**Light reconnaissance ground robot with a gripper arm**

**Why we need it**
Our crews inspect suspect objects, spills and unsafe buildings. They need to look first and pick up small things from a distance. We build and repair our own field equipment, so our mechanics must be able to take this robot apart.

**What it must do**
- See ahead by day, in the dark and by heat; see behind; show what the gripper holds.
- Lift 2 kg with the arm stretched at least 0.85 m from its first joint, ahead or behind, without tipping over. Hold round things as well as flat ones.
- Drive at 8 km/h or more on hard ground, turn on the spot, and climb a 30° bank in short runs.
- Cross kerb edges and rubble without hanging on its belly.
- Work for two hours of mixed driving and watching.
- Hold its place on a slope, and hold its load, when the power is cut.

**Limits**
- 20 kg with arm and batteries, so that one person can lift it.
- Base no more than 700 mm long and 650 mm wide, arm not counted.
- IP65; -10 to +40 °C.
- 25 V supply, to suit our chargers.

**Care in the field**
- Batteries change without tools, and so does whatever wears fastest on the road.
- A full battery may go in beside a flat one.

**Numbers and cost**
- 30 robots a year.
- Build cost under €25,000 each.
- No more than €15,000 for moulds and other dedicated tooling.

## Design

**Wheels, and something under the belly**

At the limit of 20 kg the robot weighs 22 kg with its load, or 216 N. On a 30° bank the slope asks 108 N and rolling perhaps 9 N more. On 190 mm tyres that is 5.6 N m a side. Turning on the spot at a friction of 0.8 asks about 5.7 N m a side. So I need some 5.5 N m continuously and well over that for short runs.

Wheels alone are fast and cheap, but a kerb edge higher than the floor would catch the hull between the axles. Tracks alone save the belly, but then the belt carries every road kilometre. I use both: four tyres outside, and a cleated belt inside them on each side. The belt's lower run stands about 9 mm above hard ground and works when the tyres sink or an edge comes between them. The hull's floor is at 62 mm.

That belt also drives the rear axle. Two more 0.73 kg gearmotors would do this too, but they would cost 1.5 kg out of 20. Each front axle gets a 200 W gearmotor with a spring brake, 5.5 N m rated and 14 N m peak. At 280 rpm the tyres give 10 km/h.

A T20 belt of 64 teeth on 23-tooth pulleys sets the axles 409.5 mm apart. Slack, belt tolerance, pulley give and 30 K of cold need about 4 mm of take-up by my estimate. An acetal skid, pushed down by two jack bolts, gives about 2.5 mm. The front cartridges are 1.5 mm eccentrics with twelve holes and add up to 3 mm.

**Keeping the arm from tipping the robot**

The arm stands at the rear, so that the first 0.4 m of a forward reach lies over the wheelbase. Stretched forwards with 2 kg, arm and load pull with about 14 N m about the front axle, well below the 36 N m that the base holds against them. The arm has no turret: the robot itself turns on the spot, and a turret would add a bearing and a drive.

The price is the reach backwards. Stretched level with 2 kg, the arm pulls about 42 N m at the shoulder: 19 from the load and the rest from its own weight. Nearly all of that acts over the rear axle. A base of about 18 kg, balanced midway, holds against it with 18 x 9.81 x 0.205 = 36 N m. It would tip.

Two blades on the rear axle line therefore swing down behind. They reach 265 mm from the axle and touch the ground about 247 mm behind the axle, where the base holds 18 x 9.81 x 0.452 = 80 N m against less than 42. Upright, they add nothing to the length. With the arm upright and 2 kg held, lifting the rear takes about 96 N at their tips, or 24 N m.

A motor at each blade would sit outside the wheels and need its own cable. I pass one 12 mm steel shaft through hollow rear axles instead, so that both blades move together. A 60 W gearmotor and an 18:36 spur pair give 29 N m. A clutch slips at 42 N m, since a blade will hit things.

**Joints that hold without power**

The shoulder should give 45 N m at 25°/s, which is 20 W. A worm at 44% would want 45 W at its input, more than a 40 W motor has. A strain wave set of 100:1 at about 75% manages it, with a brake on the motor.

The elbow needs about 25 N m and the wrist about 8. Here the worm wins. Its lead angle of 4.8° locks it at rest without a brake, and its motor lies inside the arm's tube. The elbow gives 30 N m and slips at 36; the wrist gives 12 and slips at 15. Both use the same housing.

The lower tube is 35 mm aluminium with a 1.3 mm wall at its ends. It sees about 40 MPa there and beside its cable hole, and perhaps three times that at hole edges, against a yield of about 240. A knock of 120 N m, where the shoulder's brake slips, would take those edges past yield; they need a thicker wall.

The wrist rolls endlessly through a slip ring, with 1.4 N m, enough for 2 kg held 60 mm off centre. In the gripper one worm turns two wheels, one for each finger. At the rated 5 N m a finger, the pads press with 5 / 0.0935 = 53 N. Each finger tip has a vee, because flat jaws squeeze a pipe out.

**What thirty a year allows**

The tooling limit settles most processes. A cast hull needs patterns, and its axle seats would still have to be bored. A folded and welded one distorts, and the cross shaft needs the rear seats in line. I mill the hull from 6061 plate. Housings and shafts are turned or milled, most thin flat parts are laser-cut, and rims, hatches and several covers are printed in PA12. The tooling money goes to the tyres and their foam filling, which can't be made well without moulds.

Axles are 7075. The cross shaft and shoulder shaft are 42CrMo4. The stabiliser gears are case-hardened. Gearmotors, strain wave set, worm wheels, belts, controllers, radio and cameras are bought, since developing them for 30 robots would break the cost aim.

**Power, water and cables**

Two 25 V, 5.8 Ah packs hold 290 Wh, so two hours allow 145 W on average. Each pack has its own fuse, relay and rail, and they meet only through diodes. A full pack can therefore stand beside a flat one without harm, but doesn't drive its track. The stop button opens both relays, and the spring brakes close.

The front head has a day/night and thermal camera between two lamps, and the rear head a day/night camera. A small camera looks out between the fingers.

Cord, sponge or sealant closes most covers, and each axle cartridge has an O-ring and at least one lip seal. The arm's 6 mm cable loops outside at the joints and enters through glands and grommets. Clips keep the 360 mm elbow loop inboard of the track.

**Building and servicing it**

The stabiliser gearbox goes into the hull first, then the loaded tray, the axle cartridges and the cross shaft. Camera heads and deck close it. The arm is built in modules on the bench and joined from the shoulder outwards. Skids, belts, wheels and blades follow.

In the field, each battery hatch has two hand screws and each wheel a fluted hand nut. A rear wheel comes off after its blade, which one thumb screw holds.

**Check against the brief**

The weight cut and the shared battery feed called for below are not yet in the model that follows, and both hold up its release.

- Mass: missed. My estimate is about 23 kg against 20. Some 3 kg must come out, more than hull, deck, wheels and shoulder box can spare, since much of the first three is only 2 or 3 mm thick. Axles, tracks and arm need a weight budget and lighter parts too, which may cost stiffness and strength against kerbs.
- Base size: met, 600 x 568 mm with the blades upright.
- Speed: met by calculation, 10 km/h.
- 30° bank: at 25 kg with load it takes 6.3 N m a side, above rated and below the 14 N m peak. The torque is met for short runs; grip is to be tested.
- Turning on the spot: torque met for short turns, about 6.4 N m a side at 25 kg, above rated and below peak.
- Kerbs and rubble: to be tested. A stone over 62 mm high can still catch the floor between the belts; the buyer must say what height counts.
- 2 kg at reach: reach and balance met by calculation, 0.97 m to the middle of the grasp. Torque isn't shown: 42 N m against 45 at the shoulder lets the arm's own 23 N m, an estimate, come out 13% higher. The arm must be weighed, and lightened if it exceeds that. Behind, the blades must be down. The computer must refuse to reach back until the stabilisers' encoder shows them there, and to raise them until the arm has returned; this interlock isn't in the model yet.
- Round and flat objects: to be tested.
- Seeing: provided for in all three places; picture quality is to be tested.
- Two hours: to be tested.
- Holding without power: to be tested, above all the worms under shaking and the wrist roll, which has neither worm nor brake and needs one if the load turns it.
- IP65, cold and heat: to be tested. Several lip seals run on hard-anodised aluminium, which wears sooner than steel; these need steel sleeves like the axles', not yet drawn.
- 25 V, and tool-free batteries and wheels: met.
- Taking apart: to be tried. Sealant and retaining compound hold many joints, and how mechanics part them has to be worked out.
- Mixed packs: missed. They do each other no harm, but each track runs from its own pack and stops when that is flat. Both packs must feed all motor controllers and the arm through diodes, and the computer must start the robot on one pack alone; the load on that pack and its 25 A fuse, the diodes' heat and the energy returned in braking have to be worked out.
- Build cost and tooling: not costed; both need quotes before release.

Other weak spots are mine too. The stabiliser gearmotor has 1 mm to spare in the hull, and the shoulder's has 1 mm in its cover, so both need the makers' drawings before ordering. Printed rims must prove themselves against kerbs. The hardened stabiliser gears have sharp inside corners, so tooth roots and keyway must get radii, and each one is checked for cracks after the quench.

design.py (build123d, millimetres) builds the pieces and their assembly, and ends with product, the parts list, where each made piece names the folder of its shop programs. Part 1 of 4:

FILE: design.py
"""Light wheel-and-track reconnaissance robot with two stabilisers and a gripper arm."""

import math

from build123d import *


# ---------------------------------------------------------------- sizes

FIT = 0.05  # comes off a shaft or spigot that slides in
REAMED = 0.03  # the play of a bought pin or ground bar in its reamed hole
PRESS = 0.02  # a seat is so much smaller than the outer ring or dowel in it
SNUG = 0.01  # a shaft is so much larger than the inner ring on it
SLIDE = 0.02  # the play of a bearing ring that is pushed on or in by hand
LIP = 0.3  # a seal's lip is so much smaller than its shaft
LEAD = 0.5  # lead-in chamfer
PITCH = {2: 0.4, 2.5: 0.45, 3: 0.5, 4: 0.7, 5: 0.8, 6: 0.75, 10: 1, 12: 1, 16: 1, 24: 1}
CLEAR = {2: 2.4, 2.5: 2.9, 3: 3.4, 4: 4.5, 5: 5.5}
HEAD_ROOM = {2: 4.2, 2.5: 5.2, 3: 6, 4: 7.5, 5: 9.5}
SUNK_HEAD = 2.24  # ISO 10642 head, in diameters

# Hull and deck
BELT_PITCH, BELT_TEETH, PULLEY_TEETH, BELT_SLACK = 20, 64, 23, 1  # T20 belt; the front eccentric and the skid take up the slack
AXLE_Y, AXLE_Z = ((BELT_TEETH - PULLEY_TEETH) * BELT_PITCH - BELT_SLACK) / 4, 95
HULL_X, HULL_Y, HULL_BOTTOM, HULL_TOP = 128, 244, 62, 136
NOSE_X, BODY_Y, CORNER_TOP = 82, 184, 121
WALL, FLOOR = 9, 2
RIB_X, RIB_W, RIB_TOP = 68, 9, 75
DECK_T, RAIL_X, RAIL_W, RAIL_H, RAIL_Y = 3, 21, 15, 11, (-215, 150)
DECK_TOP = HULL_TOP + DECK_T
RAIL_TOP = DECK_TOP + RAIL_H
CORD, CORD_IN, GROOVE_W, GROOVE_H = 2, 7, 2.6, 1.55
PACK_X, PACK_Y, PACK = 94, -20, (40, 170, 78)
HATCH_W, HATCH_Y, HATCH_LOW, HATCH_HIGH = 54, (-152, 120), 7, 21
HATCH_END, HATCH_GASKET, HATCH_RECESS = 9, 4, 2.7  # the sponge is squeezed by a third
HATCH_CROWN = 0.6  # the recess's floor is crowned between the screws, since the hatch bows there
LATCH_Y, LATCH_SEAT, LATCH_BOSS = (-136, 84), 13, (12, 10)
SOCKET_X, SOCKET_Y, ANTENNA = 47, -130, (92, 143)
HEAD_Z, HEAD, HEAD_WALL = 104, (120, 68, 24), 4
BEZEL, LAMP_X, LAMP_D, LENS_D = (104, 42, 12), 30, 17, 28
BUMPER_X, BUMPER_W, BUMPER_Z, BUMPER_H, BUMPER_OUT = 73, 18, 99, 66, 40
GUARD, GUARD_AT = (42, 12, 3), (106, HULL_Y - 6)
TRAY_T, TRAY_Y = 3, (-172, 118)

# Axle cartridge, measured outward from the face it is bolted to
FLANGE_D, BOLT_D, SPIGOT_D, BARREL_D = 64, 54, 46, 46
PLATE_IN, PLATE_T, HOUSING_FLANGE, HOUSING_END = -6, 3, 8, 42.5
B6904, B6902, B6804, B6802, B6801, B708 = (20, 37, 9), (15, 28, 7), (20, 32, 7), (15, 24, 5), (12, 21, 5), (8, 22, 7)
AXLE_BEARINGS, SLEEVE_END, HEX = (5, 27), 44, 18
MOTOR_PILOT, MOTOR_BOLT_D, MOTOR_SHAFT, KEY_W, KEY_TOP = 22, 35, 12, 4, 7.8
CAN_END, PHASE_CIRCLE, PHASE_ANGLES = 92, 36, (0, 35, 51, 65)  # a traction motor's leads leave beside its brake, within the can's outline
NUT_THREAD, NUT_T = 18, 10
CLIP_GROOVE, CLIP_T = (19, 1.3), 1.2  # DIN 471 for a 20 mm shaft, across the hexagon's corners

# The front cartridges are eccentrics. Turned from the middle by one, two or three holes, they add or take 1.5, 2.6 or 3 mm of belt
ECCENTRIC, INDEX_HOLES, DRIVE_BARREL_D, DRIVE_PILOT = 1.5, 12, 42, 41

# Wheel and track
TYRE_D, TYRE_W, TYRE_MID, TREAD_BARS, TREAD_H, CARCASS = 190, 70, 87, 36, 4.5, 2
RIM_D, RIM_W, RIM_HUB = 118, 64, (62, 98)
PULLEY_D, PULLEY_FLANGE, PULLEY_Z = 143.5, 148, (5, 9, 49)  # the flange stays under the belt's back
GAP_D, GAP_DEPTH, PULLEY_BORE = 10.4, 6.4, 126  # tooth gap for T20 (DIN 7721, form N), with a round root
PULLEY_WEB, PULLEY_CUP, PULLEY_WINDOWS = 4, (49, 55), (8, 91, 30)  # the web stands under the belt's middle, on a cup round the axle housing
BELT_W, BELT_T, BELT_MID, CLEATS, CLEAT_H = 38, 3, 29, 48, 3
BELT_TOOTH = (10, 6.5, 5)  # its root, tip and height
# The skid is drawn 8 down, where the belt leaves the pulleys at 7 degrees; its travel takes up 2.5 mm of belt, more than a step of the eccentric
SKID_DROP, SKID_TRAVEL, BELT_SAG = 8, (-1, 13), 7
SKID_W, SKID_SOLE, SKID_WEB, SKID_LUG, SKID_TOP, SKID_SCREW = 40, 4, 21, 7, -42, (54, -20)
SKID_BLOCK, SKID_TONGUE, JACK_Z = (22, 12, 22), 10, 17  # a spanner passes between lug and lock nut

# Stabilisers
SHAFT_D, SHAFT_HALF = 12, 277
BLADE_L, BLADE_T, BLADE_FOOT, BLADE_OUT = 265, 12, 33, 284
ROOT_T, HUB_T, THUMB_X = 6, 20, 265
THUMB_OFFSET, END_PLAY = 1, 0.5  # a blade goes on one way only, and its hub stops the shaft against the axle's end
MODULE, PINION_TEETH, GEAR_TEETH = 1.5, 18, 36
GEAR_GAP = MODULE * (PINION_TEETH + GEAR_TEETH) / 2
BRACKET_X, BRACKET_T, GEAR_X = 18, 10, 46
BRACKET_FEET, BRACKET_FOOT, BRACKET_THREAD, BRACKET_PINS, CROSS_RIB_W = (-72, 25), 9, 8.5, (-62, 15), 8
PINION_W, PINION_BUSH, BUSH_END = 12, (20, 22, 15), 21  # the bush keeps the tooth force off the gearhead
FLAT_DRIVE_D, GEARHEAD_L, FLAT_MOTOR_L, FLAT_BRAKE = 42, 56, 21, (32, 13)  # gearhead, flat motor and brake lie between the bracket and the hull's wall

# Slip clutches of stabiliser drive, elbow and wrist, each pressed by two disc springs in series
# Each has four oiled or greased faces. At a friction of 0.07 the stabilisers slip at 42 N m under 8.6 kN, the elbow at 36 N m under 7.4 kN and the wrist at 15 N m under 3 kN.
WHEEL_W, FRICTION_T, CLUTCH_T, OUTER_T = 10, 0.5, 2.5, 1.5
SPRING, ELBOW_SPRING, STABILISER_SPRING = (20.4, 40, 2, 2.7), (20.4, 40, 2.5, 2.9), (20.4, 40, 2.5, 2.8)  # bore, diameter, thickness and squeezed height; 3.1, 3.45 and 3.45 high when free
CLUTCH_D, FRICTION_BORE, OUTER_D, DRIVE_PIN_D, PIN_DEPTH = 41, 29, 51, 44.5, 6
CLUTCH_BORE, CLUTCH_FLATS, LOCK_THREAD, LOCK_T, CROSS_SCREW = 20, 17, 17, 3, 19.5
STACK = WHEEL_W / 2 + FRICTION_T + CLUTCH_T
DEEP_STACK = STACK + 2 * FRICTION_T + OUTER_T + CLUTCH_T

# The shoulder's strain wave set, size 17, measured outward from the box's left face
# It bears 51 N m on average, 70 at each start and 143 in a knock. The stretched arm with 2 kg asks 42, and the motor's brake slips at about 120.
WAVE_RATIO, CUP_Z, CUP_D, CUP_L, CUP_BOSS, CUP_PILOT, CUP_BOLT_D = 100, -8, 43.2, 20, (27.2, 3), 10, 19
SPLINE_D, SPLINE_T, SPLINE_PILOT, SPLINE_BOLT_D = 60, 6.5, (48, 2), 54
SPLINE_Z = CUP_Z - CUP_L
SPLINE_BACK = SPLINE_Z - SPLINE_T
WAVE_HUB, WAVE_SCREW_Z = (18, -22), -24.5
LIFT_D, LIFT_L, LIFT_PILOT, LIFT_BOLT_D, LIFT_SHAFT, LIFT_Z = 32, 96, 18, 26, 8, -44  # the gearmotor before it
SHAFT_FLANGE, SHAFT_BORE, ROOT_POCKET, ROOT_NUT_T = 28, 11, 12, 6

SHOULDER_Y, SHOULDER_Z = 190, 176
LOWER_X, FORE_X, GRIP_X = -104, -64, 4
LOWER_L, FORE_L, JAW_Z, FINGER_L = 285, 380, 210, 115
LOWER_LEAN, FORE_DROP, GRIP_LEAN, JAW_OPEN = 52, 11.5, 42, 21
TUBE_D, TUBE_BORE, TUBE_SEAT, THIN_TUBE_D, THIN_TUBE_BORE = 35, 32, 32.4, 30, 25
FOOT_X, FOOT_Y, FOOT_T, FOOT_EAR = 66, (-60, 150), 8, (59, 160)
BOX_X, BOX_Y, BOX_TOP, BOX_WALL, BOX_SIDES, LID_H = 60, (69, 155), 206, 7, (-42, 15), 10
BOX_BOTTOM, BOARD_Z, PCB = RAIL_TOP + FOOT_T, 191, 1.6
BOSS_R, COVER_BOLT_D, COVER_T, COVER_L = 33, 69, 4, 86
PEDESTAL, HEAT_PAD = (32, 17), (30, 14, 1.2)  # under the two large bridges; the pad is squeezed to 1
ROOT_D, ROOT_W, ROOT_L, SPIGOT_L = 48, 36, 46, 26
HUB_D, HUB_X, SOCKET_Z, COLLAR_Z = 62, (-20, 28), (34, 70), 196
CLIP_BAND, CLIP_EYE, CLIP_LEAN, LOWER_CLIP, FORE_CLIPS = (8, 1.2), (6, 9.4, 12), 30, (170, -70), (85, 170)  # they keep the elbow's cable inboard of the track

# Worm joint, measured along its output axis from the worm's plane
JOINT_D, JOINT_BORE, JOINT_Z, BLOCK = 64, 58.5, (-27, 18), 18
WORM_D, WORM_HALF, WORM_SEAT, WHEEL_TEETH, JAW_TEETH = 18, 12, 17, 36, 20
WORM_GAP, JAW_GAP = (WORM_D + MODULE * WHEEL_TEETH) / 2, (WORM_D + MODULE * JAW_TEETH) / 2
LEAD_ANGLE, BACKLASH = math.degrees(math.atan(MODULE / WORM_D)), 0.15
WORM_END, MOUNT_D, MOUNT_BOLT_D, TANG = WORM_SEAT + B708[2], 26, 19, 3
BLOCK_END = JOINT_D / 2
MOUNT_END, MOUNT_SCREW, WORM_MOTOR_L, ELBOW_MOTOR_L = BLOCK_END + SPIGOT_L, 50, 74, 92
MOTOR_SOCKET, MOTOR_ENCODER = (12, 10), (20, 9)  # on the gearmotors' ends
RING_THREAD, RING_T, RING_KEY, WORM_SEAL = 24, 4, 12, (8, 16, 4)  # the threaded ring that preloads a worm's bearings and carries its seal
OUT_FLANGE, OUT_D, OUT_BOLT_D, OUT_PILOT, OUT_DOWEL_D = (23, 28), 44, 34, 16, 27
ENCODER_Z, ENCODER_D, ENCODER_HOLES, ENCODER_ROOM, MAGNET = -32.5, 35, 30, 2, (8, 3)
ENCODER_PLUGS = {"in": (1.5, 5), "out": (0, 11.3), "motor": (-11, 4.5)}  # all on the half that lies away from the glands
ELBOW_CAP, WRIST_CAP = (64, -48, 6), (48, -51, 4)  # diameter, end, thickness of its lid
GLAND_Z, ELBOW_GLANDS, WRIST_GLANDS, OIL_ANGLE = -40, (260, 20), (280, 320, 240), 255
GLAND_FACE, OIL_FACE = (14.5, 1.2), (11, 0.5)  # spot faces: diameter and depth

# Roll and gripper, measured along the gripper from the wrist axis
ROLL, ROLL_Z, ROLL_PLATE_T, ROLL_CAP_END, EAR_X = (64, 56), (3, 54), 6, -30, -40
ROLL_MODULE, ROLL_PINION, ROLL_GEAR, ROLL_BACKLASH = 0.8, 17, 35, 0.06
ROLL_HUB, ROLL_SHAFT, ROLL_FLAT, SPINDLE_BORE = 20, 3, 0.5, 8
ROLL_PINION_W, ROLL_BUSH, BRIDGE = 6, (6, 8, 3), (10.5, 34, 7)  # the bridge's width, length and clear height
ROLL_GAP = ROLL_MODULE * (ROLL_PINION + ROLL_GEAR) / 2
ROLL_REAR, SPINDLE_END, GRIP_TUBE_Z, SPINDLE_SCREW_Z = ROLL_Z[0] - ROLL_PLATE_T, -15, 60, 67
ROLL_TAPER, ROLL_BLEND, ROLL_SEAT = (14, 32), 10, 4  # the housing narrows towards the tube; the cap's screws sit in flutes
ROLL_NOSE, ROLL_SEAL = 57, (17, 25, 4)
JAW_HALF, FINGER_T, CHEEK_X, CHEEK_T, PIN_D, PAD_T, TIP_L = 14, 3, 17.5, 4, 6, 3, 43
JAW_STOP, JAW_VEE, HEEL_L = 60, 22, 27  # full opening, the flanks of each finger's vee, and its heel
JAW_SEAT, JAW_KEY, JAW_BUSH = 20, (3, 10), (6, 8, 8)
JAW_SEAL, CASE_R = (JAW_SEAT, 35, 4.5), 19.5  # the gear case round each wheel
CASE_HALF = JAW_HALF - 0.5
NOSE_CAP = (13, 4.5)  # shuts the bore through which an anvil backs the worm's far bearing

# ---------------------------------------------------------------- materials and finishes

ALUMINIUM, HARD_ALUMINIUM = "aluminium 6061-T6", "aluminium 7075-T6"
TOUGH_STEEL = "alloy steel 42CrMo4"  # bought quenched and tempered, with a yield of 750 MPa
GREEN, BLACK, ANODISED = "#55655a paint", "#24262b paint", "#24262b anodised"
MADE = [
    (ALUMINIUM, GREEN, "Hull, Deck"),
    (ALUMINIUM, ANODISED, "Camera housing, Camera bezel, Axle plate, Seal plate, Shoulder plate, Axle housing, Drive housing, Arm foot, Shoulder box, Link root, End cap, Lower tube, Worm housing, Elbow cap, Wrist cap, "
     "Elbow lid, Wrist lid, Forearm hub, Hub cover, Forearm tube, Collar, Forearm sleeve, Roll housing, Roll plate, Gripper tube, Gripper body, Finger tip, Skid block"),
    (ALUMINIUM, "aluminium", "Bumper, Corner guard, Gearbox bracket, Blade hub, Motor flange, Motor mount, Pinion bridge"),
    (HARD_ALUMINIUM, ANODISED, "Drive axle, Hollow axle, Wheel nut, Blade root, Joint shaft, Spindle, Cheek, Finger plate, Jaw hub, Bearing ring, Bearing spacer"),
    ("aluminium 5052-H32", "aluminium", "Tray"),
    ("stainless steel 420", "stainless steel", "Seal sleeve, Worm"),
    ("wear steel 450 HB", "blackened steel", "Clutch plate"),
    ("steel DC01", "blackened steel", "Outer plate"),
    (TOUGH_STEEL, "nickel", "Shoulder shaft, Cross shaft"),
    (TOUGH_STEEL, "blackened steel", "Clutch hub, Clutch nut, Roll pinion"),
    ("case-hardening steel 16MnCr5", "blackened steel", "Stabiliser gear, Stabiliser pinion"),  # cased to 60 HRC, for 1370 MPa on the flanks
    ("phosphor bronze", "bronze", "Roll gear"),  # from hard-drawn bar
    ("acetal (POM)", "#9a9ca0 plastic", "Pulley"),
    ("acetal (POM)", "black plastic", "Skid"),
    ("phenolic laminate", "#e9e2c6 plastic", "Blade"),
    ("phenolic laminate", "brown plastic", "Friction disc"),
    ("PA12", GREEN, "Left hatch, Right hatch"),
    ("PA12", BLACK, "Rim, Box lid, Motor cover, Cable guide, Roll cap"),
    ("rubber NR", "black rubber", "Tyre, Finger pad"),
    ("foam", "black foam", "Hatch gasket, Box gasket"),  # soft closed-cell silicone sponge, 30 kPa at 25% squeeze
    ("foam", "dark grey foam", "Tyre foam, Pack pad"),
    ("FR4", "green", "Power board, Arm board, Encoder board"),
]
MATERIALS = {name: material for material, _, names in MADE for name in names.split(", ")}

# ---------------------------------------------------------------- frames and hole patterns
# A seat is a place on a face, with z pointing out of the material.

ON = (Align.CENTER, Align.CENTER, Align.MIN)
UNDER = (Align.CENTER, Align.CENTER, Align.MAX)
FLIP = Rot(180, 0, 0)
BOTH = (-1, 1)


def up(z):
    return Pos(0, 0, z)


def facing(origin, z, x):
    return Plane(origin, x_dir=x, z_dir=z).location


def seats(points, z=0, down=False):
    return [Pos(x, y, z) * (FLIP if down else Rot()) for x, y in points]


def four(x, y):
    return [(i * x, j * y) for i in BOTH for j in BOTH]


def circle(count, d, start=0):
    return [tuple(Vector(d / 2, 0).rotate(Axis.Z, start + 360 * k / count))[:2] for k in range(count)]


def radial(angles, d, z):
    return [Rot(0, 0, a) * Pos(d / 2, 0, z) * Rot(0, 90, 0) for a in angles]


def within(frames, places, lift=0):
    return [frame * place * up(lift) for frame in frames for place in places]


def outward(side, y, x=HULL_X, z=AXLE_Z):
    return facing((side * x, y, z), (side, 0, 0), (0, side, 0))


HERE = [Location()]
AXLES = [outward(side, y) for y in (-AXLE_Y, AXLE_Y) for side in BOTH]
SHOULDER = outward(-1, SHOULDER_Y, -BOX_SIDES[0], SHOULDER_Z)
MOTOR_SIDE = outward(1, SHOULDER_Y, BOX_SIDES[1], SHOULDER_Z)
CARTRIDGES = [*AXLES, SHOULDER]
AXLE_SEATS = [*within(AXLES[:2], [Pos(0, -ECCENTRIC)]), *AXLES[2:]]
SEATS = [*AXLE_SEATS, SHOULDER]
SIDES = [outward(side, 0) for side in BOTH]
ENDS = [facing((0, end * HULL_Y, HEAD_Z), (0, end, 0), (-end, 0, 0)) for end in BOTH]
BUMPERS = within(ENDS, seats([(side * BUMPER_X, BUMPER_Z - HEAD_Z) for side in BOTH]))
GUARDS = seats(four(*GUARD_AT), CORNER_TOP)
HATCHES = seats([(side * PACK_X, 0) for side in BOTH], DECK_TOP)
BLADES = [outward(side, AXLE_Y, BLADE_OUT) for side in BOTH]
GEARBOX = outward(1, AXLE_Y, BRACKET_X)
STABILISER_CLUTCH = outward(1, AXLE_Y, GEAR_X)

# Each link's frame has z along its tube and x along its joint.
LOWER = Pos(LOWER_X, SHOULDER_Y, SHOULDER_Z) * Rot(-LOWER_LEAN, 0, 0)
ACROSS = facing((0, 0, 0), (1, 0, 0), (0, 1, 0))
ELBOW = LOWER * Pos(0, -WORM_GAP, LOWER_L) * ACROSS
FORE = Pos(FORE_X, ELBOW.position.Y, ELBOW.position.Z) * Rot(90 + FORE_DROP, 0, 0)
WRIST = FORE * Pos(0, -WORM_GAP, FORE_L) * ACROSS
GRIP = Pos(GRIP_X, WRIST.position.Y, WRIST.position.Z) * Rot(-GRIP_LEAN, 0, 0)
SHOULDER_OUT = LOWER * facing((BOX_SIDES[0] - LOWER_X, 0, 0), (-1, 0, 0), (0, 1, 0))
JOINTS = [ELBOW, WRIST]
OUTPUTS = [FORE * Pos(LOWER_X - FORE_X, 0, 0) * ACROSS, GRIP * Pos(FORE_X - GRIP_X, 0, 0) * ACROSS]
CLUTCHES = [STABILISER_CLUTCH, *OUTPUTS]
WORM_AXIS = facing((WORM_GAP, 0, 0), (0, 1, 0), (-1, 0, 0))
JAW_HEAD = GRIP * up(JAW_Z)
JAW_WORM = JAW_HEAD * Rot(0, 0, 90)
WORMS = [ELBOW * WORM_AXIS, WRIST * WORM_AXIS, JAW_WORM]
FINGERS = [GRIP * Rot(0, 0, turn) * Pos(0, JAW_GAP, JAW_Z) * Rot(-JAW_OPEN, 0, 0) * ACROSS for turn in (0, 180)]

DECK_SCREWS = [*(p for y in (29, 87, 145) for p in four(HULL_X - 3, y)), *four(106, BODY_Y - 3), *four(NOSE_X - 3, 222), *four(36, HULL_Y - 3)]
FLANGE_SCREWS, INDEX_SCREWS = circle(4, BOLT_D, 45), circle(INDEX_HOLES, BOLT_D, 45)
MOTOR_SCREWS = circle(4, MOTOR_BOLT_D, 45)
HEAD_SCREWS, BEZEL_SCREWS, CAMERA_SCREWS = four(55.5, 22), four(18, 13), [(-9.5, -9.5), (9.5, 9.5)]
HEAD_PORTS = [facing((side * RAIL_X, HEAD[1] / 2, HEAD[2] / 2 - 1.5), (0, 1, 0), (1, 0, 0)) for side in BOTH]
HEAD_SEAT = 15
BUMPER_SCREWS, BUMPER_SEAT = [(0, -24), (0, 24)], 18
GUARD_SCREWS = [(-13, 0), (13, 0)]
SKID_SCREWS = [(side * SKID_SCREW[0], SKID_SCREW[1]) for side in BOTH]
JACKS = [facing((x, SKID_TOP, JACK_Z), (0, 1, 0), (1, 0, 0)) for x, _ in SKID_SCREWS]
TRAY_SCREWS = [(side * RIB_X, y) for side in BOTH for y in (-138, -20, 100)]
TRAY_TOP = RIB_TOP + TRAY_T
PACK_SOCKETS = seats([(side * PACK_X, PACK_Y - PACK[1] / 2) for side in BOTH], RIB_TOP)
PACK_SOCKET, PACK_SOCKET_SCREWS, PACK_LEAD = (22, 26, 10), [(0, -5), (0, -13)], (0, -21)
POWER_BOARD, POWER_AT, STANDOFF = (124, 104), (0, -118), 8
POWER_PLUGS = {"left pack": (-40, -43), "right pack": (40, -43), "left thermistor": (-25, -45), "right thermistor": (25, -45), "charger": (-10, -45), "switch": (10, -45),
               "left drive": (-44, 43), "right drive": (44, 43), "stabilisers": (29, 43), "arm": (-31, 43), "payload": (-18, 43),
               "front camera": (-5, 14), "rear camera": (5, 14), "radio": (15, 14), "enable": (-15, 14), "computer": (5, 42)}
POWER_SCREWS = four(POWER_BOARD[0] / 2 - 5, POWER_BOARD[1] / 2 - 5)
CONTROLLER, COMPUTER, RADIO = (38, 62, 18), (60, 84, 28), (54, 84, 22)
UNITS = [*((x, -26, CONTROLLER) for x in (-42, 0, 42)), (-31, 64, COMPUTER), (33, 64, RADIO)]
UNIT_SCREWS = [(x, y + end * (size[1] / 2 + 4)) for x, y, size in UNITS for end in BOTH]
BRACKET_BASE = RIB_TOP - AXLE_Z
BRACKET_SEATS = [facing((x, BRACKET_BASE + BRACKET_FOOT, z), (0, 1, 0), (1, 0, 0)) for x in BRACKET_FEET for z in (4.5, BUSH_END - 4.5)]
BRACKET_DOWELS = [facing((x, BRACKET_BASE, BRACKET_T / 2), (0, 1, 0), (1, 0, 0)) for x in BRACKET_PINS]
DRIVE_PINS = circle(4, DRIVE_PIN_D)
ANGLE_SCREWS = [(0, -17), (0, 17)]
BLADE_SCREWS, ROOT_SCREWS = [(-9, 46), (9, 46), (0, 72)], [(-11, 5), (11, 5), (0, -30)]
NUT_LOCK = radial((22.5,), 38, NUT_T / 2)
THUMB_SEAT = within([Pos(THUMB_OFFSET, 0)], radial((90,), 24, THUMB_X - BLADE_OUT))
FOOT_SCREWS = [(side * x, y) for side in BOTH for x, y in ((RAIL_X, -45), (RAIL_X, 51), FOOT_EAR)]
FOOT_DOWELS = [(-RAIL_X, 3), (RAIL_X, 27)]
BOX_SCREWS = [(side * 20, y) for side in BOTH for y in (103, 140)]
BOX_MID = sum(BOX_Y) / 2
LID_SCREWS = [(x, BOX_MID + y) for x, y in [*four(BOX_X - 3.5, 37), (0, (BOX_Y[1] - BOX_Y[0]) / 2 - 3.5)]]
ARM_BOARD = (100, 68)
ARM_BOARD_SCREWS = four(44, 28)
ARM_PLUGS = {"supply": (-35, 1), "video": (-22, -5), "motors": (37, -2), "sensors": (17.5, -3), "shoulder": (-4, -12)}  # the first four take their plugs from the front, 25 from the glands
ARM_PLUG_MOUTH, LARGE_BRIDGES = -12, [(side * 9, -26) for side in BOTH]
BOX_GLANDS = [facing((x, BOX_Y[0], 196), (0, -1, 0), (1, 0, 0)) for x in (-31, 31)]
DUCT_X, DUCT_D = 6, 11  # the shoulder motor's lead passes here, in line with the vent
BOX_VENT = facing((DUCT_X, SHOULDER_Y + BOSS_R + 1, SHOULDER_Z), (0, 1, 0), (1, 0, 0))
CUP_SCREWS, SPLINE_SCREWS, LIFT_SCREWS, COVER_SCREWS = circle(6, CUP_BOLT_D), circle(12, SPLINE_BOLT_D, 15), circle(4, LIFT_BOLT_D, 45), circle(4, COVER_BOLT_D, 45)
WAVE_SCREW = radial((90,), WAVE_HUB[0], WAVE_SCREW_Z)
ROOT_GLAND = facing((ROOT_W / 2, 0, 36), (1, 0, 0), (0, 1, 0))
ROOT_FACE = facing((-ROOT_W / 2, 0, 0), (-1, 0, 0), (0, 1, 0))
END_CAP_SCREWS, END_CAP_H = circle(3, 42, 90), 10
ROOT_FLOOR, ROOT_BORE = 22, 25
HUB_FACE = Pos(HUB_X[1], 0, 0) * ACROSS
HUB_COVER_SCREWS = circle(3, 56, 30)
OUT_SCREWS, OUT_DOWELS = circle(4, OUT_BOLT_D, 45), circle(2, OUT_DOWEL_D)
CAP_SCREWS = radial((60, 180, 300), JOINT_D, -22.5)
OIL_PLUG = radial((OIL_ANGLE,), JOINT_D - 2 * OIL_FACE[1], 0)
GUIDE_SCREWS, GUIDE_T = circle(3, 54, 60), 9.5
MOUNT_SCREWS = circle(3, MOUNT_BOLT_D, 60)
THIRDS = (0, 120, 240)
ROLL_SCREWS, ROLL_MOTOR_SCREWS = four(14.5, 22.5), [(ROLL_GAP, side * 6.5) for side in BOTH]
ROLL_GLAND, ROLL_LEAD = Pos(0, 15, ROLL_CAP_END) * FLIP, Pos(-21, 0, ROLL_Z[0] + 2)
BRIDGE_SCREWS, BRIDGE_DOWELS = ([(ROLL_GAP + x, side * 13) for side in BOTH] for x in (2.4, -2.8))
READ_HEAD = (0, -14.5)
READ_HEAD_SCREWS = [(side * 5, READ_HEAD[1]) for side in BOTH]
CHEEK_SCREWS = [(-13, -26), (13, -26), (0, 28.5)]
WHEEL_DOWELS, TIP_SCREWS, SPACER_AT = [(0, -7), (0, 7)], [(-11, 79), (-13, 107.5)], (3, 25)
NOSE_Z, GRIP_CAMERA_SCREWS = WORM_END + 9, [(-12.5, -5), (12.5, 5)]


def tube_screws(z, turn=90):
    return radial([a + turn for a in THIRDS], TUBE_D, z)


def lid_screws(cap):
    return circle(3, cap[0] - 6, 20)


def gland_seats(cap, angles):
    return radial(angles, cap[0] - 2 * GLAND_FACE[1], GLAND_Z)


ROOT_TUBE_SCREWS = tube_screws(ROOT_L + 16)
SOCKET_SCREWS = [seat for z in (43, 53, 63) for seat in radial((0, 180), 37, z)]
COLLAR_SCREWS = tube_screws(COLLAR_Z + 24)
SPINDLE_SCREWS = tube_screws(SPINDLE_SCREW_Z, 30)
MOUNT_SEATS = radial(THIRDS, TUBE_D, -MOUNT_SCREW)
NECK_SEATS, JAW_NECK_SEATS = radial((60, 180, 300), TUBE_D, -MOUNT_SCREW), radial((40, 140, 220, 320), TUBE_D, -BLOCK_END - 5)  # short screws, which end in the spigot's wall
GROMMETS = [radial((90,), TUBE_D, 113)[0], radial((180,), TUBE_D, 241.5)[0]]
CAMERA_LEAD = radial((90,), TUBE_D, SPINDLE_SCREW_Z)

# ---------------------------------------------------------------- features


def rod(d, z0, z1, mode=Mode.ADD):
    with Locations(up(min(z0, z1))):
        Cylinder(d / 2, abs(z1 - z0), align=ON, mode=mode)


def holes(places, d, depth, above=0):
    with Locations(*[place * up(above) for place in places]):
        Cylinder(d / 2, depth + above, align=UNDER, mode=Mode.SUBTRACT)


def tapped(places, size, depth):
    """A blind thread; its core hole goes three pitches deeper."""
    holes(places, size, depth)
    holes(places, round(size - PITCH[size], 2), depth + 3 * PITCH[size])


def counterbored(places, size, depth, above):
    """A clearance hole under each seat, and room for the head over it."""
    holes(places, CLEAR[size], depth)
    holes(places, HEAD_ROOM[size], 0, above)


def mouths(places, d, size=LEAD):
    with Locations(*places):
        Cone(d / 2, d / 2 + size, size, align=UNDER, mode=Mode.SUBTRACT)


def countersunk(places, size, depth):
    holes(places, CLEAR[size], depth)
    mouths(places, CLEAR[size], (SUNK_HEAD * size - CLEAR[size]) / 2)


def broken(profile):
    """The corners (d, z) of a turned profile; a third number chamfers that corner."""
    corners = []
    for k, (d, z, *size) in enumerate(profile):
        here = Vector(d / 2, z)
        for other in (profile[k - 1], profile[(k + 1) % len(profile)]) if size else ():
            corners.append(here + (Vector(other[0] / 2, other[1]) - here).normalized() * size[0])
        if not size:
            corners.append(here)
    return [(c.X, c.Y) for c in corners]


def turned(profile, mode=Mode.ADD):
    with BuildSketch(Plane.XZ) as section:
        with BuildLine():
            Polyline(*broken(profile), close=True)
        make_face()
    revolve(section.sketch, Axis.Z, mode=mode)


def outline(corners, radius=0):
    """A closed outline as a face; a third number is that corner's own radius."""
    face = Face(Wire.make_polygon([c[:2] for c in corners]))
    for x, y, *own in corners:
        if r := own[0] if own else radius:
            face = face.fillet_2d(r, [min(face.vertices(), key=lambda v: math.hypot(v.X - x, v.Y - y))])
    return face if face.normal_at().Z > 0 else -face


def prism(faces, z0, z1, mode=Mode.ADD, at=HERE):
    """Extrudes an outline, or a list of them, in one frame or in each of several."""
    faces, at = (v if isinstance(v, list) else [v] for v in (faces, at))
    extrude([frame * up(z0) * face for frame in at for face in faces], z1 - z0, mode=mode)


def panel(w, h, radius, at=(0, 0)):
    return outline([(at[0] + i * w / 2, at[1] + j * h / 2) for i, j in ((-1, -1), (1, -1), (1, 1), (-1, 1))], radius)


def mirrored(half):
    """An outline from its right half."""
    return [*half, *((-x, *rest) for x, *rest in half[::-1] if x)]


def quartered(quarter):
    return mirrored([*((x, -y, *rest) for x, y, *rest in quarter[::-1] if y), *quarter])


def link(d0, d1, length):
    """Two circles, one at the origin and one along y, and the tangents between them."""
    lean = math.asin((d0 - d1) / 2 / length)
    (x0, y0), (x1, y1) = ((d / 2 * math.cos(lean), y + d / 2 * math.sin(lean)) for d, y in ((d0, 0), (d1, length)))
    return Face(Wire([Edge.make_line((x0, y0), (x1, y1)), Edge.make_three_point_arc((x1, y1), (0, length + d1 / 2), (-x1, y1)),
                      Edge.make_line((-x1, y1), (-x0, y0)), Edge.make_three_point_arc((-x0, y0), (0, -d0 / 2), (x0, y0))]))


def hexagon(flats):
    return outline(circle(6, flats / math.cos(math.pi / 6)))


def cut_flats(count, flats, z0, z1):
    with Locations(up(z0)), PolarLocations(flats / 2 + 5, count, 90):
        Box(10, 30, z1 - z0, align=ON, mode=Mode.SUBTRACT)


def keyway(z0, z1, width=KEY_W, top=KEY_TOP):
    prism(panel(top, width, 0, (top / 2, 0)), z0, z1, Mode.SUBTRACT)


def half_tooth(module, count, r, backlash):
    """Half the angle that an involute tooth of 20 degrees fills at this radius."""
    pitch = module * count / 2
    involute = lambda r: math.tan(a := math.acos(min(pitch * math.cos(math.radians(20)) / r, 1))) - a
    return (math.pi * module / 2 - backlash) / (2 * pitch) + involute(pitch) - involute(r)


def teeth(module, count, width, backlash=BACKLASH):
    """Involute teeth about z = 0, one of them centred on +x."""
    pitch = module * count / 2
    base, root, tip = pitch * math.cos(math.radians(20)), pitch - 1.25 * module, pitch + module
    half = lambda r: half_tooth(module, count, r, backlash)
    at = lambda r, a: Vector(r * math.cos(a), r * math.sin(a), -width / 2)
    radii = [max(base, root) + (tip - max(base, root)) * t for t in (0, 0.1, 0.3, 0.6, 1)]
    edges, step = [], 2 * math.pi / count
    for a in (k * step for k in range(count)):
        for side in BOTH:
            edges.append(Edge.make_spline([at(r, a + side * half(r)) for r in radii]))
            if root < base:
                edges.append(Edge.make_line(at(root, a + side * half(root)), at(base, a + side * half(base))))
        edges.append(Edge.make_three_point_arc(at(tip, a - half(tip)), at(tip, a), at(tip, a + half(tip))))
        edges.append(Edge.make_three_point_arc(at(root, a + half(root)), at(root, a + step / 2), at(root, a + step - half(root))))
    extrude(Face(Wire.combine(edges)[0]), width, dir=(0, 0, 1))


def plan(inset, radius, inner):
    """The hull's outline at deck height, set in by so much."""
    x, y, nose, tip = HULL_X - inset, BODY_Y - inset, NOSE_X - inset, HULL_Y - inset
    return outline(quartered([(x, y), (nose, y, inner), (nose, tip)]), radius)


def cord_groove(face, z, way):
    with BuildSketch() as band:
        add(offset(face, GROOVE_W / 2, mode=Mode.PRIVATE))
        add(offset(face, -GROOVE_W / 2, mode=Mode.PRIVATE), mode=Mode.SUBTRACT)
    prism(band.face(), z, z + way * GROOVE_H, Mode.SUBTRACT)


DECK_CORD = plan(CORD_IN, 8, 10)
HEAD_CORD = panel(101, 59, 9)

# ---------------------------------------------------------------- hull and deck


def make_hull():
    with BuildPart() as hull:
        prism(panel(2 * HULL_X, 2 * HULL_Y, 3), HULL_BOTTOM, CORNER_TOP)
        prism(plan(0, 3, 7), CORNER_TOP, HULL_TOP)
        prism(plan(WALL, 10, 4), RIB_TOP, HULL_TOP, Mode.SUBTRACT)
        # The stabiliser gearbox stands on a rib from side to side and a sill from there to the rear wall
        x, y, nose, tip = HULL_X - WALL, BODY_Y - WALL, NOSE_X - WALL, HULL_Y - WALL
        before, behind = (AXLE_Y + BRACKET_FEET[0] + side * CROSS_RIB_W / 2 for side in BOTH)
        sill, foot = BRACKET_X + BRACKET_T, (BRACKET_X + BUSH_END, tip - 12)
        wells = [mirrored([(nose, -tip), (nose, -y, 4), (x, -y), (x, before)]),
                 [(-x, behind), (BRACKET_X, behind), (BRACKET_X, tip), (-nose, tip), (-nose, y, 4), (-x, y)],
                 [(x, behind), (x, y), (nose, y, 4), (nose, tip), (foot[0], tip), (*foot, 0.8), (sill, foot[1]), (sill, behind)]]
        prism([outline(well, 10) for well in wells], HULL_BOTTOM + FLOOR, RIB_TOP, Mode.SUBTRACT)
        for y, depth in ((-203, 6), (203, 9)):
            prism([panel(40, 50, 10, (side * 96, y)) for side in BOTH], HULL_BOTTOM, HULL_BOTTOM + depth, Mode.SUBTRACT)
        # Pads for the tray
        prism([panel(RIB_W, 22, 4, at) for at in TRAY_SCREWS], HULL_BOTTOM, RIB_TOP)
        # Pads for the packs' sockets, and bosses that keep the skids' threads blind
        prism(panel(10, 18, 4, (0, -9)), HULL_BOTTOM - RIB_TOP, 0, at=PACK_SOCKETS)
        bosses = [Pos(x, y) * Rot(0, 0, math.copysign(90, x)) for x, y in four(HULL_X - WALL, SKID_SCREW[0])]
        prism(outline(mirrored([(16, -1), (16, 0), (10, 0, 10), (5, 4, 3)])), HULL_BOTTOM, AXLE_Z + SKID_SCREW[1] + 6, at=bosses)
        tapped(within(PACK_SOCKETS, seats(PACK_SOCKET_SCREWS)), 3, 7)
        tapped(seats(TRAY_SCREWS, RIB_TOP), 3, 7)
        tapped(within([GEARBOX], BRACKET_SEATS, -BRACKET_FOOT), 4, BRACKET_THREAD)
        holes(within([GEARBOX], BRACKET_DOWELS), 4 - PRESS, 8)
        tapped(seats(DECK_SCREWS, HULL_TOP), 3, 8)
        tapped(within(GUARDS, seats(GUARD_SCREWS)), 3, 6)
        # Axle seats, in line across the hull; the front ones are bored right through, so that the motors go round with their eccentrics
        reach = HULL_X - NOSE_X + WALL + 6
        holes(AXLE_SEATS[:2], SPIGOT_D, reach)
        holes(AXLE_SEATS[2:], SPIGOT_D - 2, reach)
        holes(AXLE_SEATS[2:], SPIGOT_D, 7)
        mouths(AXLE_SEATS, SPIGOT_D, 1)
        tapped(within(AXLE_SEATS, seats(FLANGE_SCREWS)), 4, 9.5)
        # Lightening pockets in the side walls
        prism([panel(w, 58, 7, (x, -0.5)) for x, w in ((-114, 110), (0, 98), (114, 110))], -7, 0, Mode.SUBTRACT, SIDES)
        tapped(within(SIDES, seats(SKID_SCREWS)), 4, 9.2)
        # The camera windows step down under the deck's screws, whose threads stay blind
        for size in ((58, 50), (94, 38)):
            prism(panel(*size, 8), -WALL, 0, Mode.SUBTRACT, ENDS)
        # Four pockets at each corner leave a cross of ribs.
        cross = [outline(corners, 2.2) for way in BOTH for corners in ([(0, way * 1.6), (18.5, way * 23), (-18.5, way * 23)], [(way * 1.4, 0), (way * 20, -21.5), (way * 20, 21.5)])]
        prism(cross, -14, 0, Mode.SUBTRACT, within(ENDS, seats([(side * 105, 88 - HEAD_Z) for side in BOTH])))
        tapped(within(ENDS, seats(HEAD_SCREWS)), 3, 6)
        tapped(within(BUMPERS, seats(BUMPER_SCREWS)), 4, 8)
    return hull.part


def make_deck():
    with BuildPart() as deck:
        prism(plan(0, 3, 7), HULL_TOP, DECK_TOP)
        for side in BOTH:
            prism(panel(RAIL_W, RAIL_Y[1] - RAIL_Y[0], 3, (side * RAIL_X, sum(RAIL_Y) / 2)), DECK_TOP, RAIL_TOP)
            prism(panel(PACK[0] + 1, PACK[1] + 1, 6.5, (side * PACK_X, PACK_Y)), HULL_TOP, DECK_TOP, Mode.SUBTRACT)
            # Bosses for the ears of the arm foot and for the hatches' screws
            with Locations((side * FOOT_EAR[0], FOOT_EAR[1])):
                rod(14, DECK_TOP, RAIL_TOP)
            with Locations(*[(side * PACK_X, y) for y in LATCH_Y]):
                rod(LATCH_BOSS[0], DECK_TOP, DECK_TOP + LATCH_BOSS[1])
            # The rails are hollow ahead of and behind the screws of the arm foot
            for y0, y1 in ((-208, -54), (60, 143)):
                prism(panel(9, y1 - y0, 4.2, (side * RAIL_X, (y0 + y1) / 2)), HULL_TOP, RAIL_TOP - 4.5, Mode.SUBTRACT)
        # Its underside is relieved between rim, rails and openings
        relief = [panel(22, 436, 7), *(panel(36, 190, 7, (side * 51, -17)) for side in BOTH), *(panel(w, length, 7, (side * x, y)) for side in BOTH for w, length, x, y in ((36, 46, 51, 109), (36, 38, 51, 207), (36, 82, 51, -185)))]
        prism(relief, HULL_TOP, HULL_TOP + 1.2, Mode.SUBTRACT)
        # Cross slots for payload clamps
        with Locations((0, -140, RAIL_TOP)), GridLocations(1, 20, 1, 7):
            Box(2 * RAIL_X + RAIL_W, 5.3, 3, align=UNDER, mode=Mode.SUBTRACT)
        cord_groove(DECK_CORD, HULL_TOP, 1)
        holes(seats(DECK_SCREWS, DECK_TOP), CLEAR[3], DECK_T)
        tapped(within(HATCHES, seats([(0, y) for y in LATCH_Y], LATCH_BOSS[1])), 5, 8.5)
        holes(seats([(side * SOCKET_X, SOCKET_Y) for side in BOTH], DECK_TOP), 16, DECK_T)
        holes(seats([(side * ANTENNA[0], ANTENNA[1]) for side in BOTH], DECK_TOP), 12, DECK_T)
        tapped(seats(FOOT_SCREWS, RAIL_TOP), 5, 9.5)
        holes(seats(FOOT_DOWELS, RAIL_TOP), 4 - PRESS, 8)
    return deck.part


def hatch_seal(inset):
    return panel(HATCH_W - 2 * inset, HATCH_Y[1] - HATCH_Y[0] - 2 * inset, 8 - inset, (0, sum(HATCH_Y) / 2))


def make_hatch(side):
    """Battery hatch: high beside the arm foot, low at the track, and solid so that it keeps its gasket squeezed."""
    half = HATCH_W / 2
    lengthwise = facing((0, 0, 0), (0, -1, 0), (1, 0, 0))
    with BuildSketch() as crown:
        with BuildLine():
            arc = SagittaArc(*((y, HATCH_RECESS) for y in LATCH_Y), -HATCH_CROWN)
            Line(arc @ 1, arc @ 0)
        make_face()
    with BuildPart() as hatch:
        prism(outline([(-half * side, 0), (half * side, 0), (half * side, HATCH_LOW, 3), ((7 - half) * side, HATCH_HIGH, 8), (-half * side, HATCH_HIGH, 2)]), -HATCH_Y[1], -HATCH_Y[0], at=lengthwise)
        prism(hatch_seal(0), 0, HATCH_HIGH, Mode.INTERSECT)
        prism(outline([(HATCH_Y[0], HATCH_END), (HATCH_Y[0] + 34, HATCH_END), (HATCH_Y[0] + 90, HATCH_HIGH + 1), (HATCH_Y[0], HATCH_HIGH + 1)]), -half, half, Mode.SUBTRACT, ACROSS)
        prism(panel(HATCH_W, 48, 0, (0, HATCH_Y[1] - 24)), HATCH_END, HATCH_HIGH, Mode.SUBTRACT)
        with Locations(*[(0, y) for y in LATCH_Y]):
            rod(LATCH_BOSS[0] + 6, 0, LATCH_SEAT)
        prism(hatch_seal(1.5), 0, HATCH_RECESS, Mode.SUBTRACT)
        prism(crown.face(), -half, half, at=ACROSS)
        prism(panel(PACK[0] + 1, PACK[1] + 1, 6.5, (0, PACK_Y)), 0, HULL_BOTTOM + FLOOR + PACK[2] + 1.5 - DECK_TOP, Mode.SUBTRACT)
        latches = seats([(0, y) for y in LATCH_Y], down=True)
        holes(latches, CLEAR[5], LATCH_SEAT)
        holes(latches, LATCH_BOSS[0] + 1, LATCH_BOSS[1])
    return hatch.part


def make_left_hatch():
    return make_hatch(-1)


def make_right_hatch():
    return make_hatch(1)


def make_hatch_gasket():
    with BuildPart() as gasket:
        prism(hatch_seal(2), 0, HATCH_GASKET)
        prism(panel(PACK[0] + 1, PACK[1] + 1, 6.5, (0, PACK_Y)), 0, HATCH_GASKET, Mode.SUBTRACT)
        holes(seats([(0, y) for y in LATCH_Y], HATCH_GASKET), LATCH_BOSS[0] + 0.5, HATCH_GASKET)
    return gasket.part


def make_pack_pad():
    with BuildPart() as pad:
        prism(panel(PACK[0] - 4, 14, 4), 0, 2)
    return pad.part


def make_camera_housing():
    w, h, depth = HEAD
    with BuildPart() as housing:
        prism(panel(w, h, 5), 0, depth)
        chamfer(housing.edges().group_by(Axis.Z)[-1], 0.7)
        prism(panel(95, 53, 6.5), 0, depth - HEAD_WALL, Mode.SUBTRACT)
        cord_groove(HEAD_CORD, 0, 1)
        with Locations(*BEZEL_SCREWS):  # bosses keep these threads blind
            rod(8, depth - HEAD_WALL - 3.5, depth)
        counterbored(seats(HEAD_SCREWS, HEAD_SEAT), 3, HEAD_SEAT, depth - HEAD_SEAT)
        tapped(seats(BEZEL_SCREWS, depth), 3, 4.8)
        counterbored(seats(CAMERA_SCREWS, depth - 2.2), 2, HEAD_WALL, 2.2)
        holes([up(depth)], 17, HEAD_WALL)
        holes(seats([(side * LAMP_X, 0) for side in BOTH], depth), 5.5, HEAD_WALL)
        holes(HEAD_PORTS, 12, 8)
    return housing.part


def make_camera_bezel():
    w, h, depth = BEZEL
    with BuildPart() as bezel:
        prism(outline(quartered([(w / 2, 10, 9), (22, h / 2, 14)])), 0, depth)
        chamfer(bezel.edges().group_by(Axis.Z)[-1], 2)
        lamps = seats([(side * LAMP_X, 0) for side in BOTH], depth)
        holes([up(depth)], LENS_D - 4, depth)
        holes([up(depth)], LENS_D, 2.5)
        holes(lamps, 14, depth)
        holes(lamps, LAMP_D, 2.5)
        holes(seats(BEZEL_SCREWS, depth), CLEAR[3], depth)
    return bezel.part


def make_bumper():
    """A bright nose rib with two cheeks; the cross hole takes a lowering rope."""
    half = BUMPER_H / 2
    with BuildPart() as bumper:
        prism(outline([(-half, 0), (half, 0), (half, BUMPER_OUT - 12, 8), (14, BUMPER_OUT, 26), (-14, BUMPER_OUT, 26), (-half, BUMPER_OUT - 12, 8)]), -BUMPER_W / 2, BUMPER_W / 2, at=ACROSS)
        prism(panel(36, 27, 9, (0, 19)), -BUMPER_W / 2, BUMPER_W / 2, Mode.SUBTRACT, ACROSS)
        prism(panel(9, BUMPER_H, 0), BUMPER_SEAT, BUMPER_OUT, Mode.SUBTRACT)
        holes(seats(BUMPER_SCREWS, BUMPER_SEAT), CLEAR[4], BUMPER_SEAT)
    return bumper.part


def make_corner_guard():
    with BuildPart() as guard:
        prism(panel(*GUARD[:2], 2), 0, GUARD[2])
        holes(seats(GUARD_SCREWS, GUARD[2]), CLEAR[3], GUARD[2])
    return guard.part

def make_tray():
    with BuildPart() as tray:
        prism(panel(2 * RIB_X + RIB_W, TRAY_Y[1] - TRAY_Y[0], 5, (0, sum(TRAY_Y) / 2)), 0, TRAY_T)
        prism(panel(POWER_BOARD[0] - 20, POWER_BOARD[1] - 10, 6, POWER_AT), 0, TRAY_T, Mode.SUBTRACT)
        for x, y, size in UNITS:
            prism(panel(size[0] - 6, size[1] - 6, 6, (x, y)), 0, TRAY_T, Mode.SUBTRACT)
        holes(seats(TRAY_SCREWS, TRAY_T), CLEAR[3], TRAY_T)
        holes(seats(UNIT_SCREWS, TRAY_T) + within([Pos(*POWER_AT)], seats(POWER_SCREWS, TRAY_T)), 3, TRAY_T)
    return tray.part


def make_power_board():
    with BuildPart() as board:
        prism(panel(*POWER_BOARD, 3), 0, PCB)
        holes(seats(POWER_SCREWS, PCB), 3.2, PCB)
    return board.part


# ---------------------------------------------------------------- axle cartridges

PLATE_OUT = AXLE_BEARINGS[0]
BEARINGS_END = AXLE_BEARINGS[1] + B6904[2]


def plate_outside(pilot):
    """The spigot with its O-ring's groove, the flange, and the pilot for the housing."""
    return [(pilot, PLATE_IN, LEAD), (pilot, -4.3), (43.6, -4.3), (43.6, -2.1), (pilot, -2.1), (pilot, 0), (FLANGE_D, 0), (FLANGE_D, PLATE_T), (pilot, PLATE_T), (pilot, PLATE_OUT, LEAD)]


def housing_profile(pilot, flange, barrel):
    return [(pilot, PLATE_T, LEAD), (flange, PLATE_T), (flange, HOUSING_FLANGE, LEAD), (barrel, HOUSING_FLANGE), (barrel, HOUSING_END, 1), (26, HOUSING_END), (26, HOUSING_END - 1.5),
            (32, HOUSING_END - 1.5), (32, BEARINGS_END, LEAD), (B6904[1] + SLIDE, BEARINGS_END), (B6904[1] + SLIDE, PLATE_OUT, LEAD), (pilot, PLATE_OUT)]


AXLE_PLATE = [(0, PLATE_IN), *plate_outside(SPIGOT_D - FIT), (0, PLATE_OUT)]
SEAL_PLATE = [(MOTOR_PILOT, PLATE_IN, LEAD), *plate_outside(SPIGOT_D - FIT), (26, PLATE_OUT), (26, PLATE_OUT - 1), (14, PLATE_OUT - 1), (14, 1), (MOTOR_PILOT, 1)]
SHOULDER_PLATE = [(SHAFT_FLANGE + 2, PLATE_IN, LEAD), *plate_outside(SPIGOT_D - SLIDE), (SHAFT_FLANGE + 2, PLATE_OUT, LEAD)]
AXLE_HOUSING, DRIVE_HOUSING = housing_profile(SPIGOT_D, FLANGE_D, BARREL_D), housing_profile(DRIVE_PILOT, FLANGE_D + 2, DRIVE_BARREL_D)
SEAL_SLEEVE = [(20 + FIT, BEARINGS_END, 0.3), (25, BEARINGS_END, LEAD), (25, SLEEVE_END, LEAD), (20 + FIT, SLEEVE_END, 0.3)]
ROOT_END, CLIP_Z = SLEEVE_END + ROOT_W - ROOT_POCKET, RIM_HUB[0] + 0.2
AXLE_START, AXLE_END, SHOULDER_END = PLATE_OUT - 0.5, RIM_HUB[1] + NUT_T + 1, ROOT_END + ROOT_NUT_T + 1


def axle_outside(clamped_to, end, clip=False):
    """From the outer 6904's seat on: a land that it slides over, the drive hexagon, and the nut's thread."""
    seat, land = B6904[0] + SNUG, B6904[0] - SLIDE
    groove = [(land, CLIP_Z), (CLIP_GROOVE[0], CLIP_Z), (CLIP_GROOVE[0], CLIP_Z + CLIP_GROOVE[1]), (land, CLIP_Z + CLIP_GROOVE[1])] if clip else []
    return [(seat, BEARINGS_END), (land, BEARINGS_END + 1), *groove, (land, clamped_to - 1.5, LEAD), (16.5, clamped_to - 1.5), (16.5, clamped_to + 0.5), (NUT_THREAD, clamped_to + 0.5), (NUT_THREAD, end, 0.7)]


AXLE_SEAT, AXLE_COLLAR, AXLE_RING = B6904[0] + SNUG, (AXLE_BEARINGS[0] + B6904[2], AXLE_BEARINGS[1]), (SHAFT_D, 16, 3)
WHEEL_AXLE = [(AXLE_SEAT, AXLE_START, LEAD), (AXLE_SEAT, AXLE_COLLAR[0]), (24, AXLE_COLLAR[0]), (24, AXLE_COLLAR[1]), (AXLE_SEAT, AXLE_COLLAR[1]), *axle_outside(RIM_HUB[1], AXLE_END, clip=True)]
DRIVE_AXLE = [(MOTOR_SHAFT, AXLE_START, LEAD), *WHEEL_AXLE, (0, AXLE_END), (0, RIM_HUB[1] - 8), (MOTOR_SHAFT - 1, RIM_HUB[1] - 8), (MOTOR_SHAFT - 1, 28), (MOTOR_SHAFT, 28)]
HOLLOW_AXLE = [(AXLE_RING[1], AXLE_START, 0.3), *WHEEL_AXLE, (14, AXLE_END, 0.3), (14, AXLE_START + AXLE_RING[2]), (AXLE_RING[1], AXLE_START + AXLE_RING[2])]
SHOULDER_SHAFT = [(0, CUP_Z - CUP_BOSS[1]), (CUP_PILOT - SLIDE, CUP_Z - CUP_BOSS[1], LEAD), (CUP_PILOT - SLIDE, CUP_Z), (SHAFT_FLANGE, CUP_Z, LEAD), (SHAFT_FLANGE, AXLE_START), (24, AXLE_START), (24, PLATE_OUT),
                  (AXLE_SEAT, PLATE_OUT), *axle_outside(ROOT_END, SHOULDER_END), (SHAFT_BORE, SHOULDER_END, 0.3), (SHAFT_BORE, PLATE_OUT + 3), (0, PLATE_OUT + 3)]
BEARING_SPACER = [(B6904[0] + FIT, AXLE_COLLAR[0], 0.3), (24, AXLE_COLLAR[0]), (24, AXLE_COLLAR[1]), (B6904[0] + FIT, AXLE_COLLAR[1], 0.3)]


def make_axle_plate():
    """Its spigot turns in the hull; the gearmotor and the housing sit off centre on it."""
    axle = Pos(0, ECCENTRIC)
    with BuildPart() as plate:
        turned([*AXLE_PLATE[:-3], (0, PLATE_T)])
        add(axle * round_part([(0, PLATE_T), (DRIVE_PILOT - FIT, PLATE_T), (DRIVE_PILOT - FIT, PLATE_OUT, LEAD), (0, PLATE_OUT)]))
        holes([axle * up(PLATE_OUT)], MOTOR_PILOT, PLATE_OUT - PLATE_IN)
        holes([axle * up(PLATE_OUT)], 26, 1)
        mouths([axle * up(PLATE_IN) * FLIP], MOTOR_PILOT)
        holes(seats(INDEX_SCREWS, PLATE_T), CLEAR[4], PLATE_T)
        counterbored(within([axle], seats(MOTOR_SCREWS, PLATE_IN + 5)), 4, 5, PLATE_OUT + 1)
    return plate.part


def make_shoulder_plate():
    """Its close pilots keep the shoulder's shaft in line with the circular spline."""
    with BuildPart() as plate:
        turned(SHOULDER_PLATE)
        holes(seats(FLANGE_SCREWS, PLATE_T), CLEAR[4], PLATE_T)
    return plate.part


def make_seal_plate():
    """Closes a rear cartridge: the cross shaft's seal sits in its only opening."""
    with BuildPart() as plate:
        turned(SEAL_PLATE)
        holes(seats(FLANGE_SCREWS, PLATE_T), CLEAR[4], PLATE_T)
    return plate.part


def make_axle_housing():
    with BuildPart() as housing:
        turned(AXLE_HOUSING)
        holes(seats(FLANGE_SCREWS, HOUSING_FLANGE), CLEAR[4], HOUSING_FLANGE)
    return housing.part


def make_drive_housing():
    """Its holes stand round the centre of the plate's spigot, so that the two turn as one."""
    with BuildPart() as housing:
        turned(DRIVE_HOUSING)
        holes(within([Pos(0, -ECCENTRIC)], seats(INDEX_SCREWS, HOUSING_FLANGE)), CLEAR[4], HOUSING_FLANGE)
    return housing.part


def make_bearing_spacer():
    with BuildPart() as spacer:
        turned(BEARING_SPACER)
    return spacer.part


def make_seal_sleeve():
    with BuildPart() as sleeve:
        turned(SEAL_SLEEVE)
    return sleeve.part


def make_drive_axle():
    with BuildPart() as axle:
        turned(DRIVE_AXLE)
        cut_flats(6, HEX, SLEEVE_END - 0.5, RIM_HUB[1] - 1.5)
        keyway(AXLE_START, 22.5)
    return axle.part


def make_hollow_axle():
    with BuildPart() as axle:
        turned(HOLLOW_AXLE)
        cut_flats(6, HEX, SLEEVE_END - 0.5, RIM_HUB[1] - 1.5)
    return axle.part


def make_shoulder_shaft():
    """The flexspline is screwed to its flange, and the nut clamps bearings, sleeve and link root against that flange."""
    with BuildPart() as shaft:
        turned(SHOULDER_SHAFT)
        cut_flats(6, HEX, SLEEVE_END - 0.5, ROOT_END - 1.5)
        tapped(seats(CUP_SCREWS, CUP_Z, down=True), 5, 8.5)
    return shaft.part


# ---------------------------------------------------------------- wheels and tracks

WEB_Z = (BELT_MID - PULLEY_WEB / 2, BELT_MID + PULLEY_WEB / 2)
PULLEY = [(PULLEY_BORE, PULLEY_Z[0]), (PULLEY_FLANGE, PULLEY_Z[0], LEAD), (PULLEY_FLANGE, PULLEY_Z[1], LEAD), (PULLEY_D, PULLEY_Z[1]), (PULLEY_D, BELT_MID - 3.5), (132, BELT_MID - 3.5), (132, BELT_MID + 3.5),
          (PULLEY_D, BELT_MID + 3.5), (PULLEY_D, PULLEY_Z[2]), (32, PULLEY_Z[2]), (32, RIM_HUB[0], 1), (HEX, RIM_HUB[0]), (HEX, SLEEVE_END), (PULLEY_CUP[0], SLEEVE_END), (PULLEY_CUP[0], WEB_Z[0]), (PULLEY_BORE, WEB_Z[0])]
WHEEL_NUT = [(NUT_THREAD, 0), (38, 0, 1), (38, NUT_T, 1), (NUT_THREAD, NUT_T)]


def make_pulley():
    count, pitch, window = PULLEY_WINDOWS
    with BuildPart() as pulley:
        turned(PULLEY)
        turned([(PULLEY_CUP[1], WEB_Z[1]), (PULLEY_BORE, WEB_Z[1]), (PULLEY_BORE, PULLEY_Z[2]), (PULLEY_CUP[1], PULLEY_Z[2])], Mode.SUBTRACT)
        gap = Pos(0, (PULLEY_D + GAP_D) / 2 - GAP_DEPTH) * link(GAP_D, GAP_D + 12 * math.sin(math.radians(25)), 6)
        prism(gap, *PULLEY_Z[1:], Mode.SUBTRACT, [Rot(0, 0, 360 * k / PULLEY_TEETH) for k in range(PULLEY_TEETH)])
        holes(seats(circle(count, pitch), WEB_Z[1]), window, PULLEY_WEB)
        prism(hexagon(HEX + 0.1), SLEEVE_END, RIM_HUB[0], Mode.SUBTRACT)
    return pulley.part


def make_rim():
    z0, z1 = TYRE_MID - RIM_W / 2, TYRE_MID + RIM_W / 2
    with BuildPart() as rim:
        turned([(RIM_D - 5, z0 - 2.5, 1), (RIM_D + 8, z0 - 2.5, LEAD), (RIM_D + 8, z0), (RIM_D, z0), (RIM_D, z1), (RIM_D + 8, z1), (RIM_D + 8, z1 + 2.5, LEAD), (RIM_D - 5, z1 + 2.5, 1)])
        rod(32, *RIM_HUB)
        spoke = outline([(14, RIM_HUB[0] + 6), (RIM_D / 2 - 2, z0 + 22), (RIM_D / 2 - 2, z1 - 3), (26, RIM_HUB[1] - 1), (14, RIM_HUB[1] - 1)])
        prism(spoke, -1.5, 1.5, at=[Rot(0, 0, 60 * k) * Rot(90, 0, 0) for k in range(6)])
        prism(hexagon(HEX + 0.3), *RIM_HUB, Mode.SUBTRACT)
        rod(28, RIM_HUB[0], RIM_HUB[0] + 2, Mode.SUBTRACT)  # room for the pulley's circlip
    return rim.part


def tyre_section(inset, bead=RIM_D / 2):
    """Half across the carcass, set in by so much: bead, side wall, shoulder and crown."""
    crown, half = TYRE_D / 2 - TREAD_H - inset, TYRE_W / 2 - 1 - inset
    side = [(bead, RIM_W / 2 - inset), (72, half, 30), (crown - 4.5, half - 0.5, 7 - inset), (crown, 12, 40)]
    return Rot(90, 0, 0) * outline([*side, *((r, -z, *rest) for r, z, *rest in side[::-1])])


def make_tyre():
    step, top, half = 360 / TREAD_BARS, TYRE_D / 2, TYRE_W / 2
    bar = outline([(top - 6, -13.5), (top, -13.5, 1), (top, 13.5, 1), (top - 6, 13.5)])
    with BuildPart() as tyre:
        revolve(tyre_section(0), Axis.Z)
        lugs = [Solid.revolve(Rot(0, 0, -0.29 * step) * Rot(90, 0, 0) * bar, 0.58 * step, Axis.Z)]
        for side in BOTH:
            block = outline([(top - 8, side * 18.5), (top - 1, side * 18.5, 1), (top - 5, side * half, 4), (top - 19, side * half), (top - 19, side * (half - 3))])
            lugs.append(Solid.revolve(Rot(0, 0, -0.27 * step) * Rot(90, 0, 0) * block, 0.54 * step, Axis.Z))
        add([Rot(0, 0, k * step) * lug for k in range(TREAD_BARS) for lug in lugs], clean=False)
        revolve(tyre_section(CARCASS), Axis.Z, mode=Mode.SUBTRACT)
    return tyre.part


def make_tyre_foam():
    with BuildPart() as foam:
        revolve(tyre_section(CARCASS), Axis.Z)
    return foam.part


def make_wheel_nut():
    with BuildPart() as nut:
        turned(WHEEL_NUT)
        holes(seats(circle(8, 42), NUT_T), 9, NUT_T)
        holes(NUT_LOCK, 4, 11)
    return nut.part
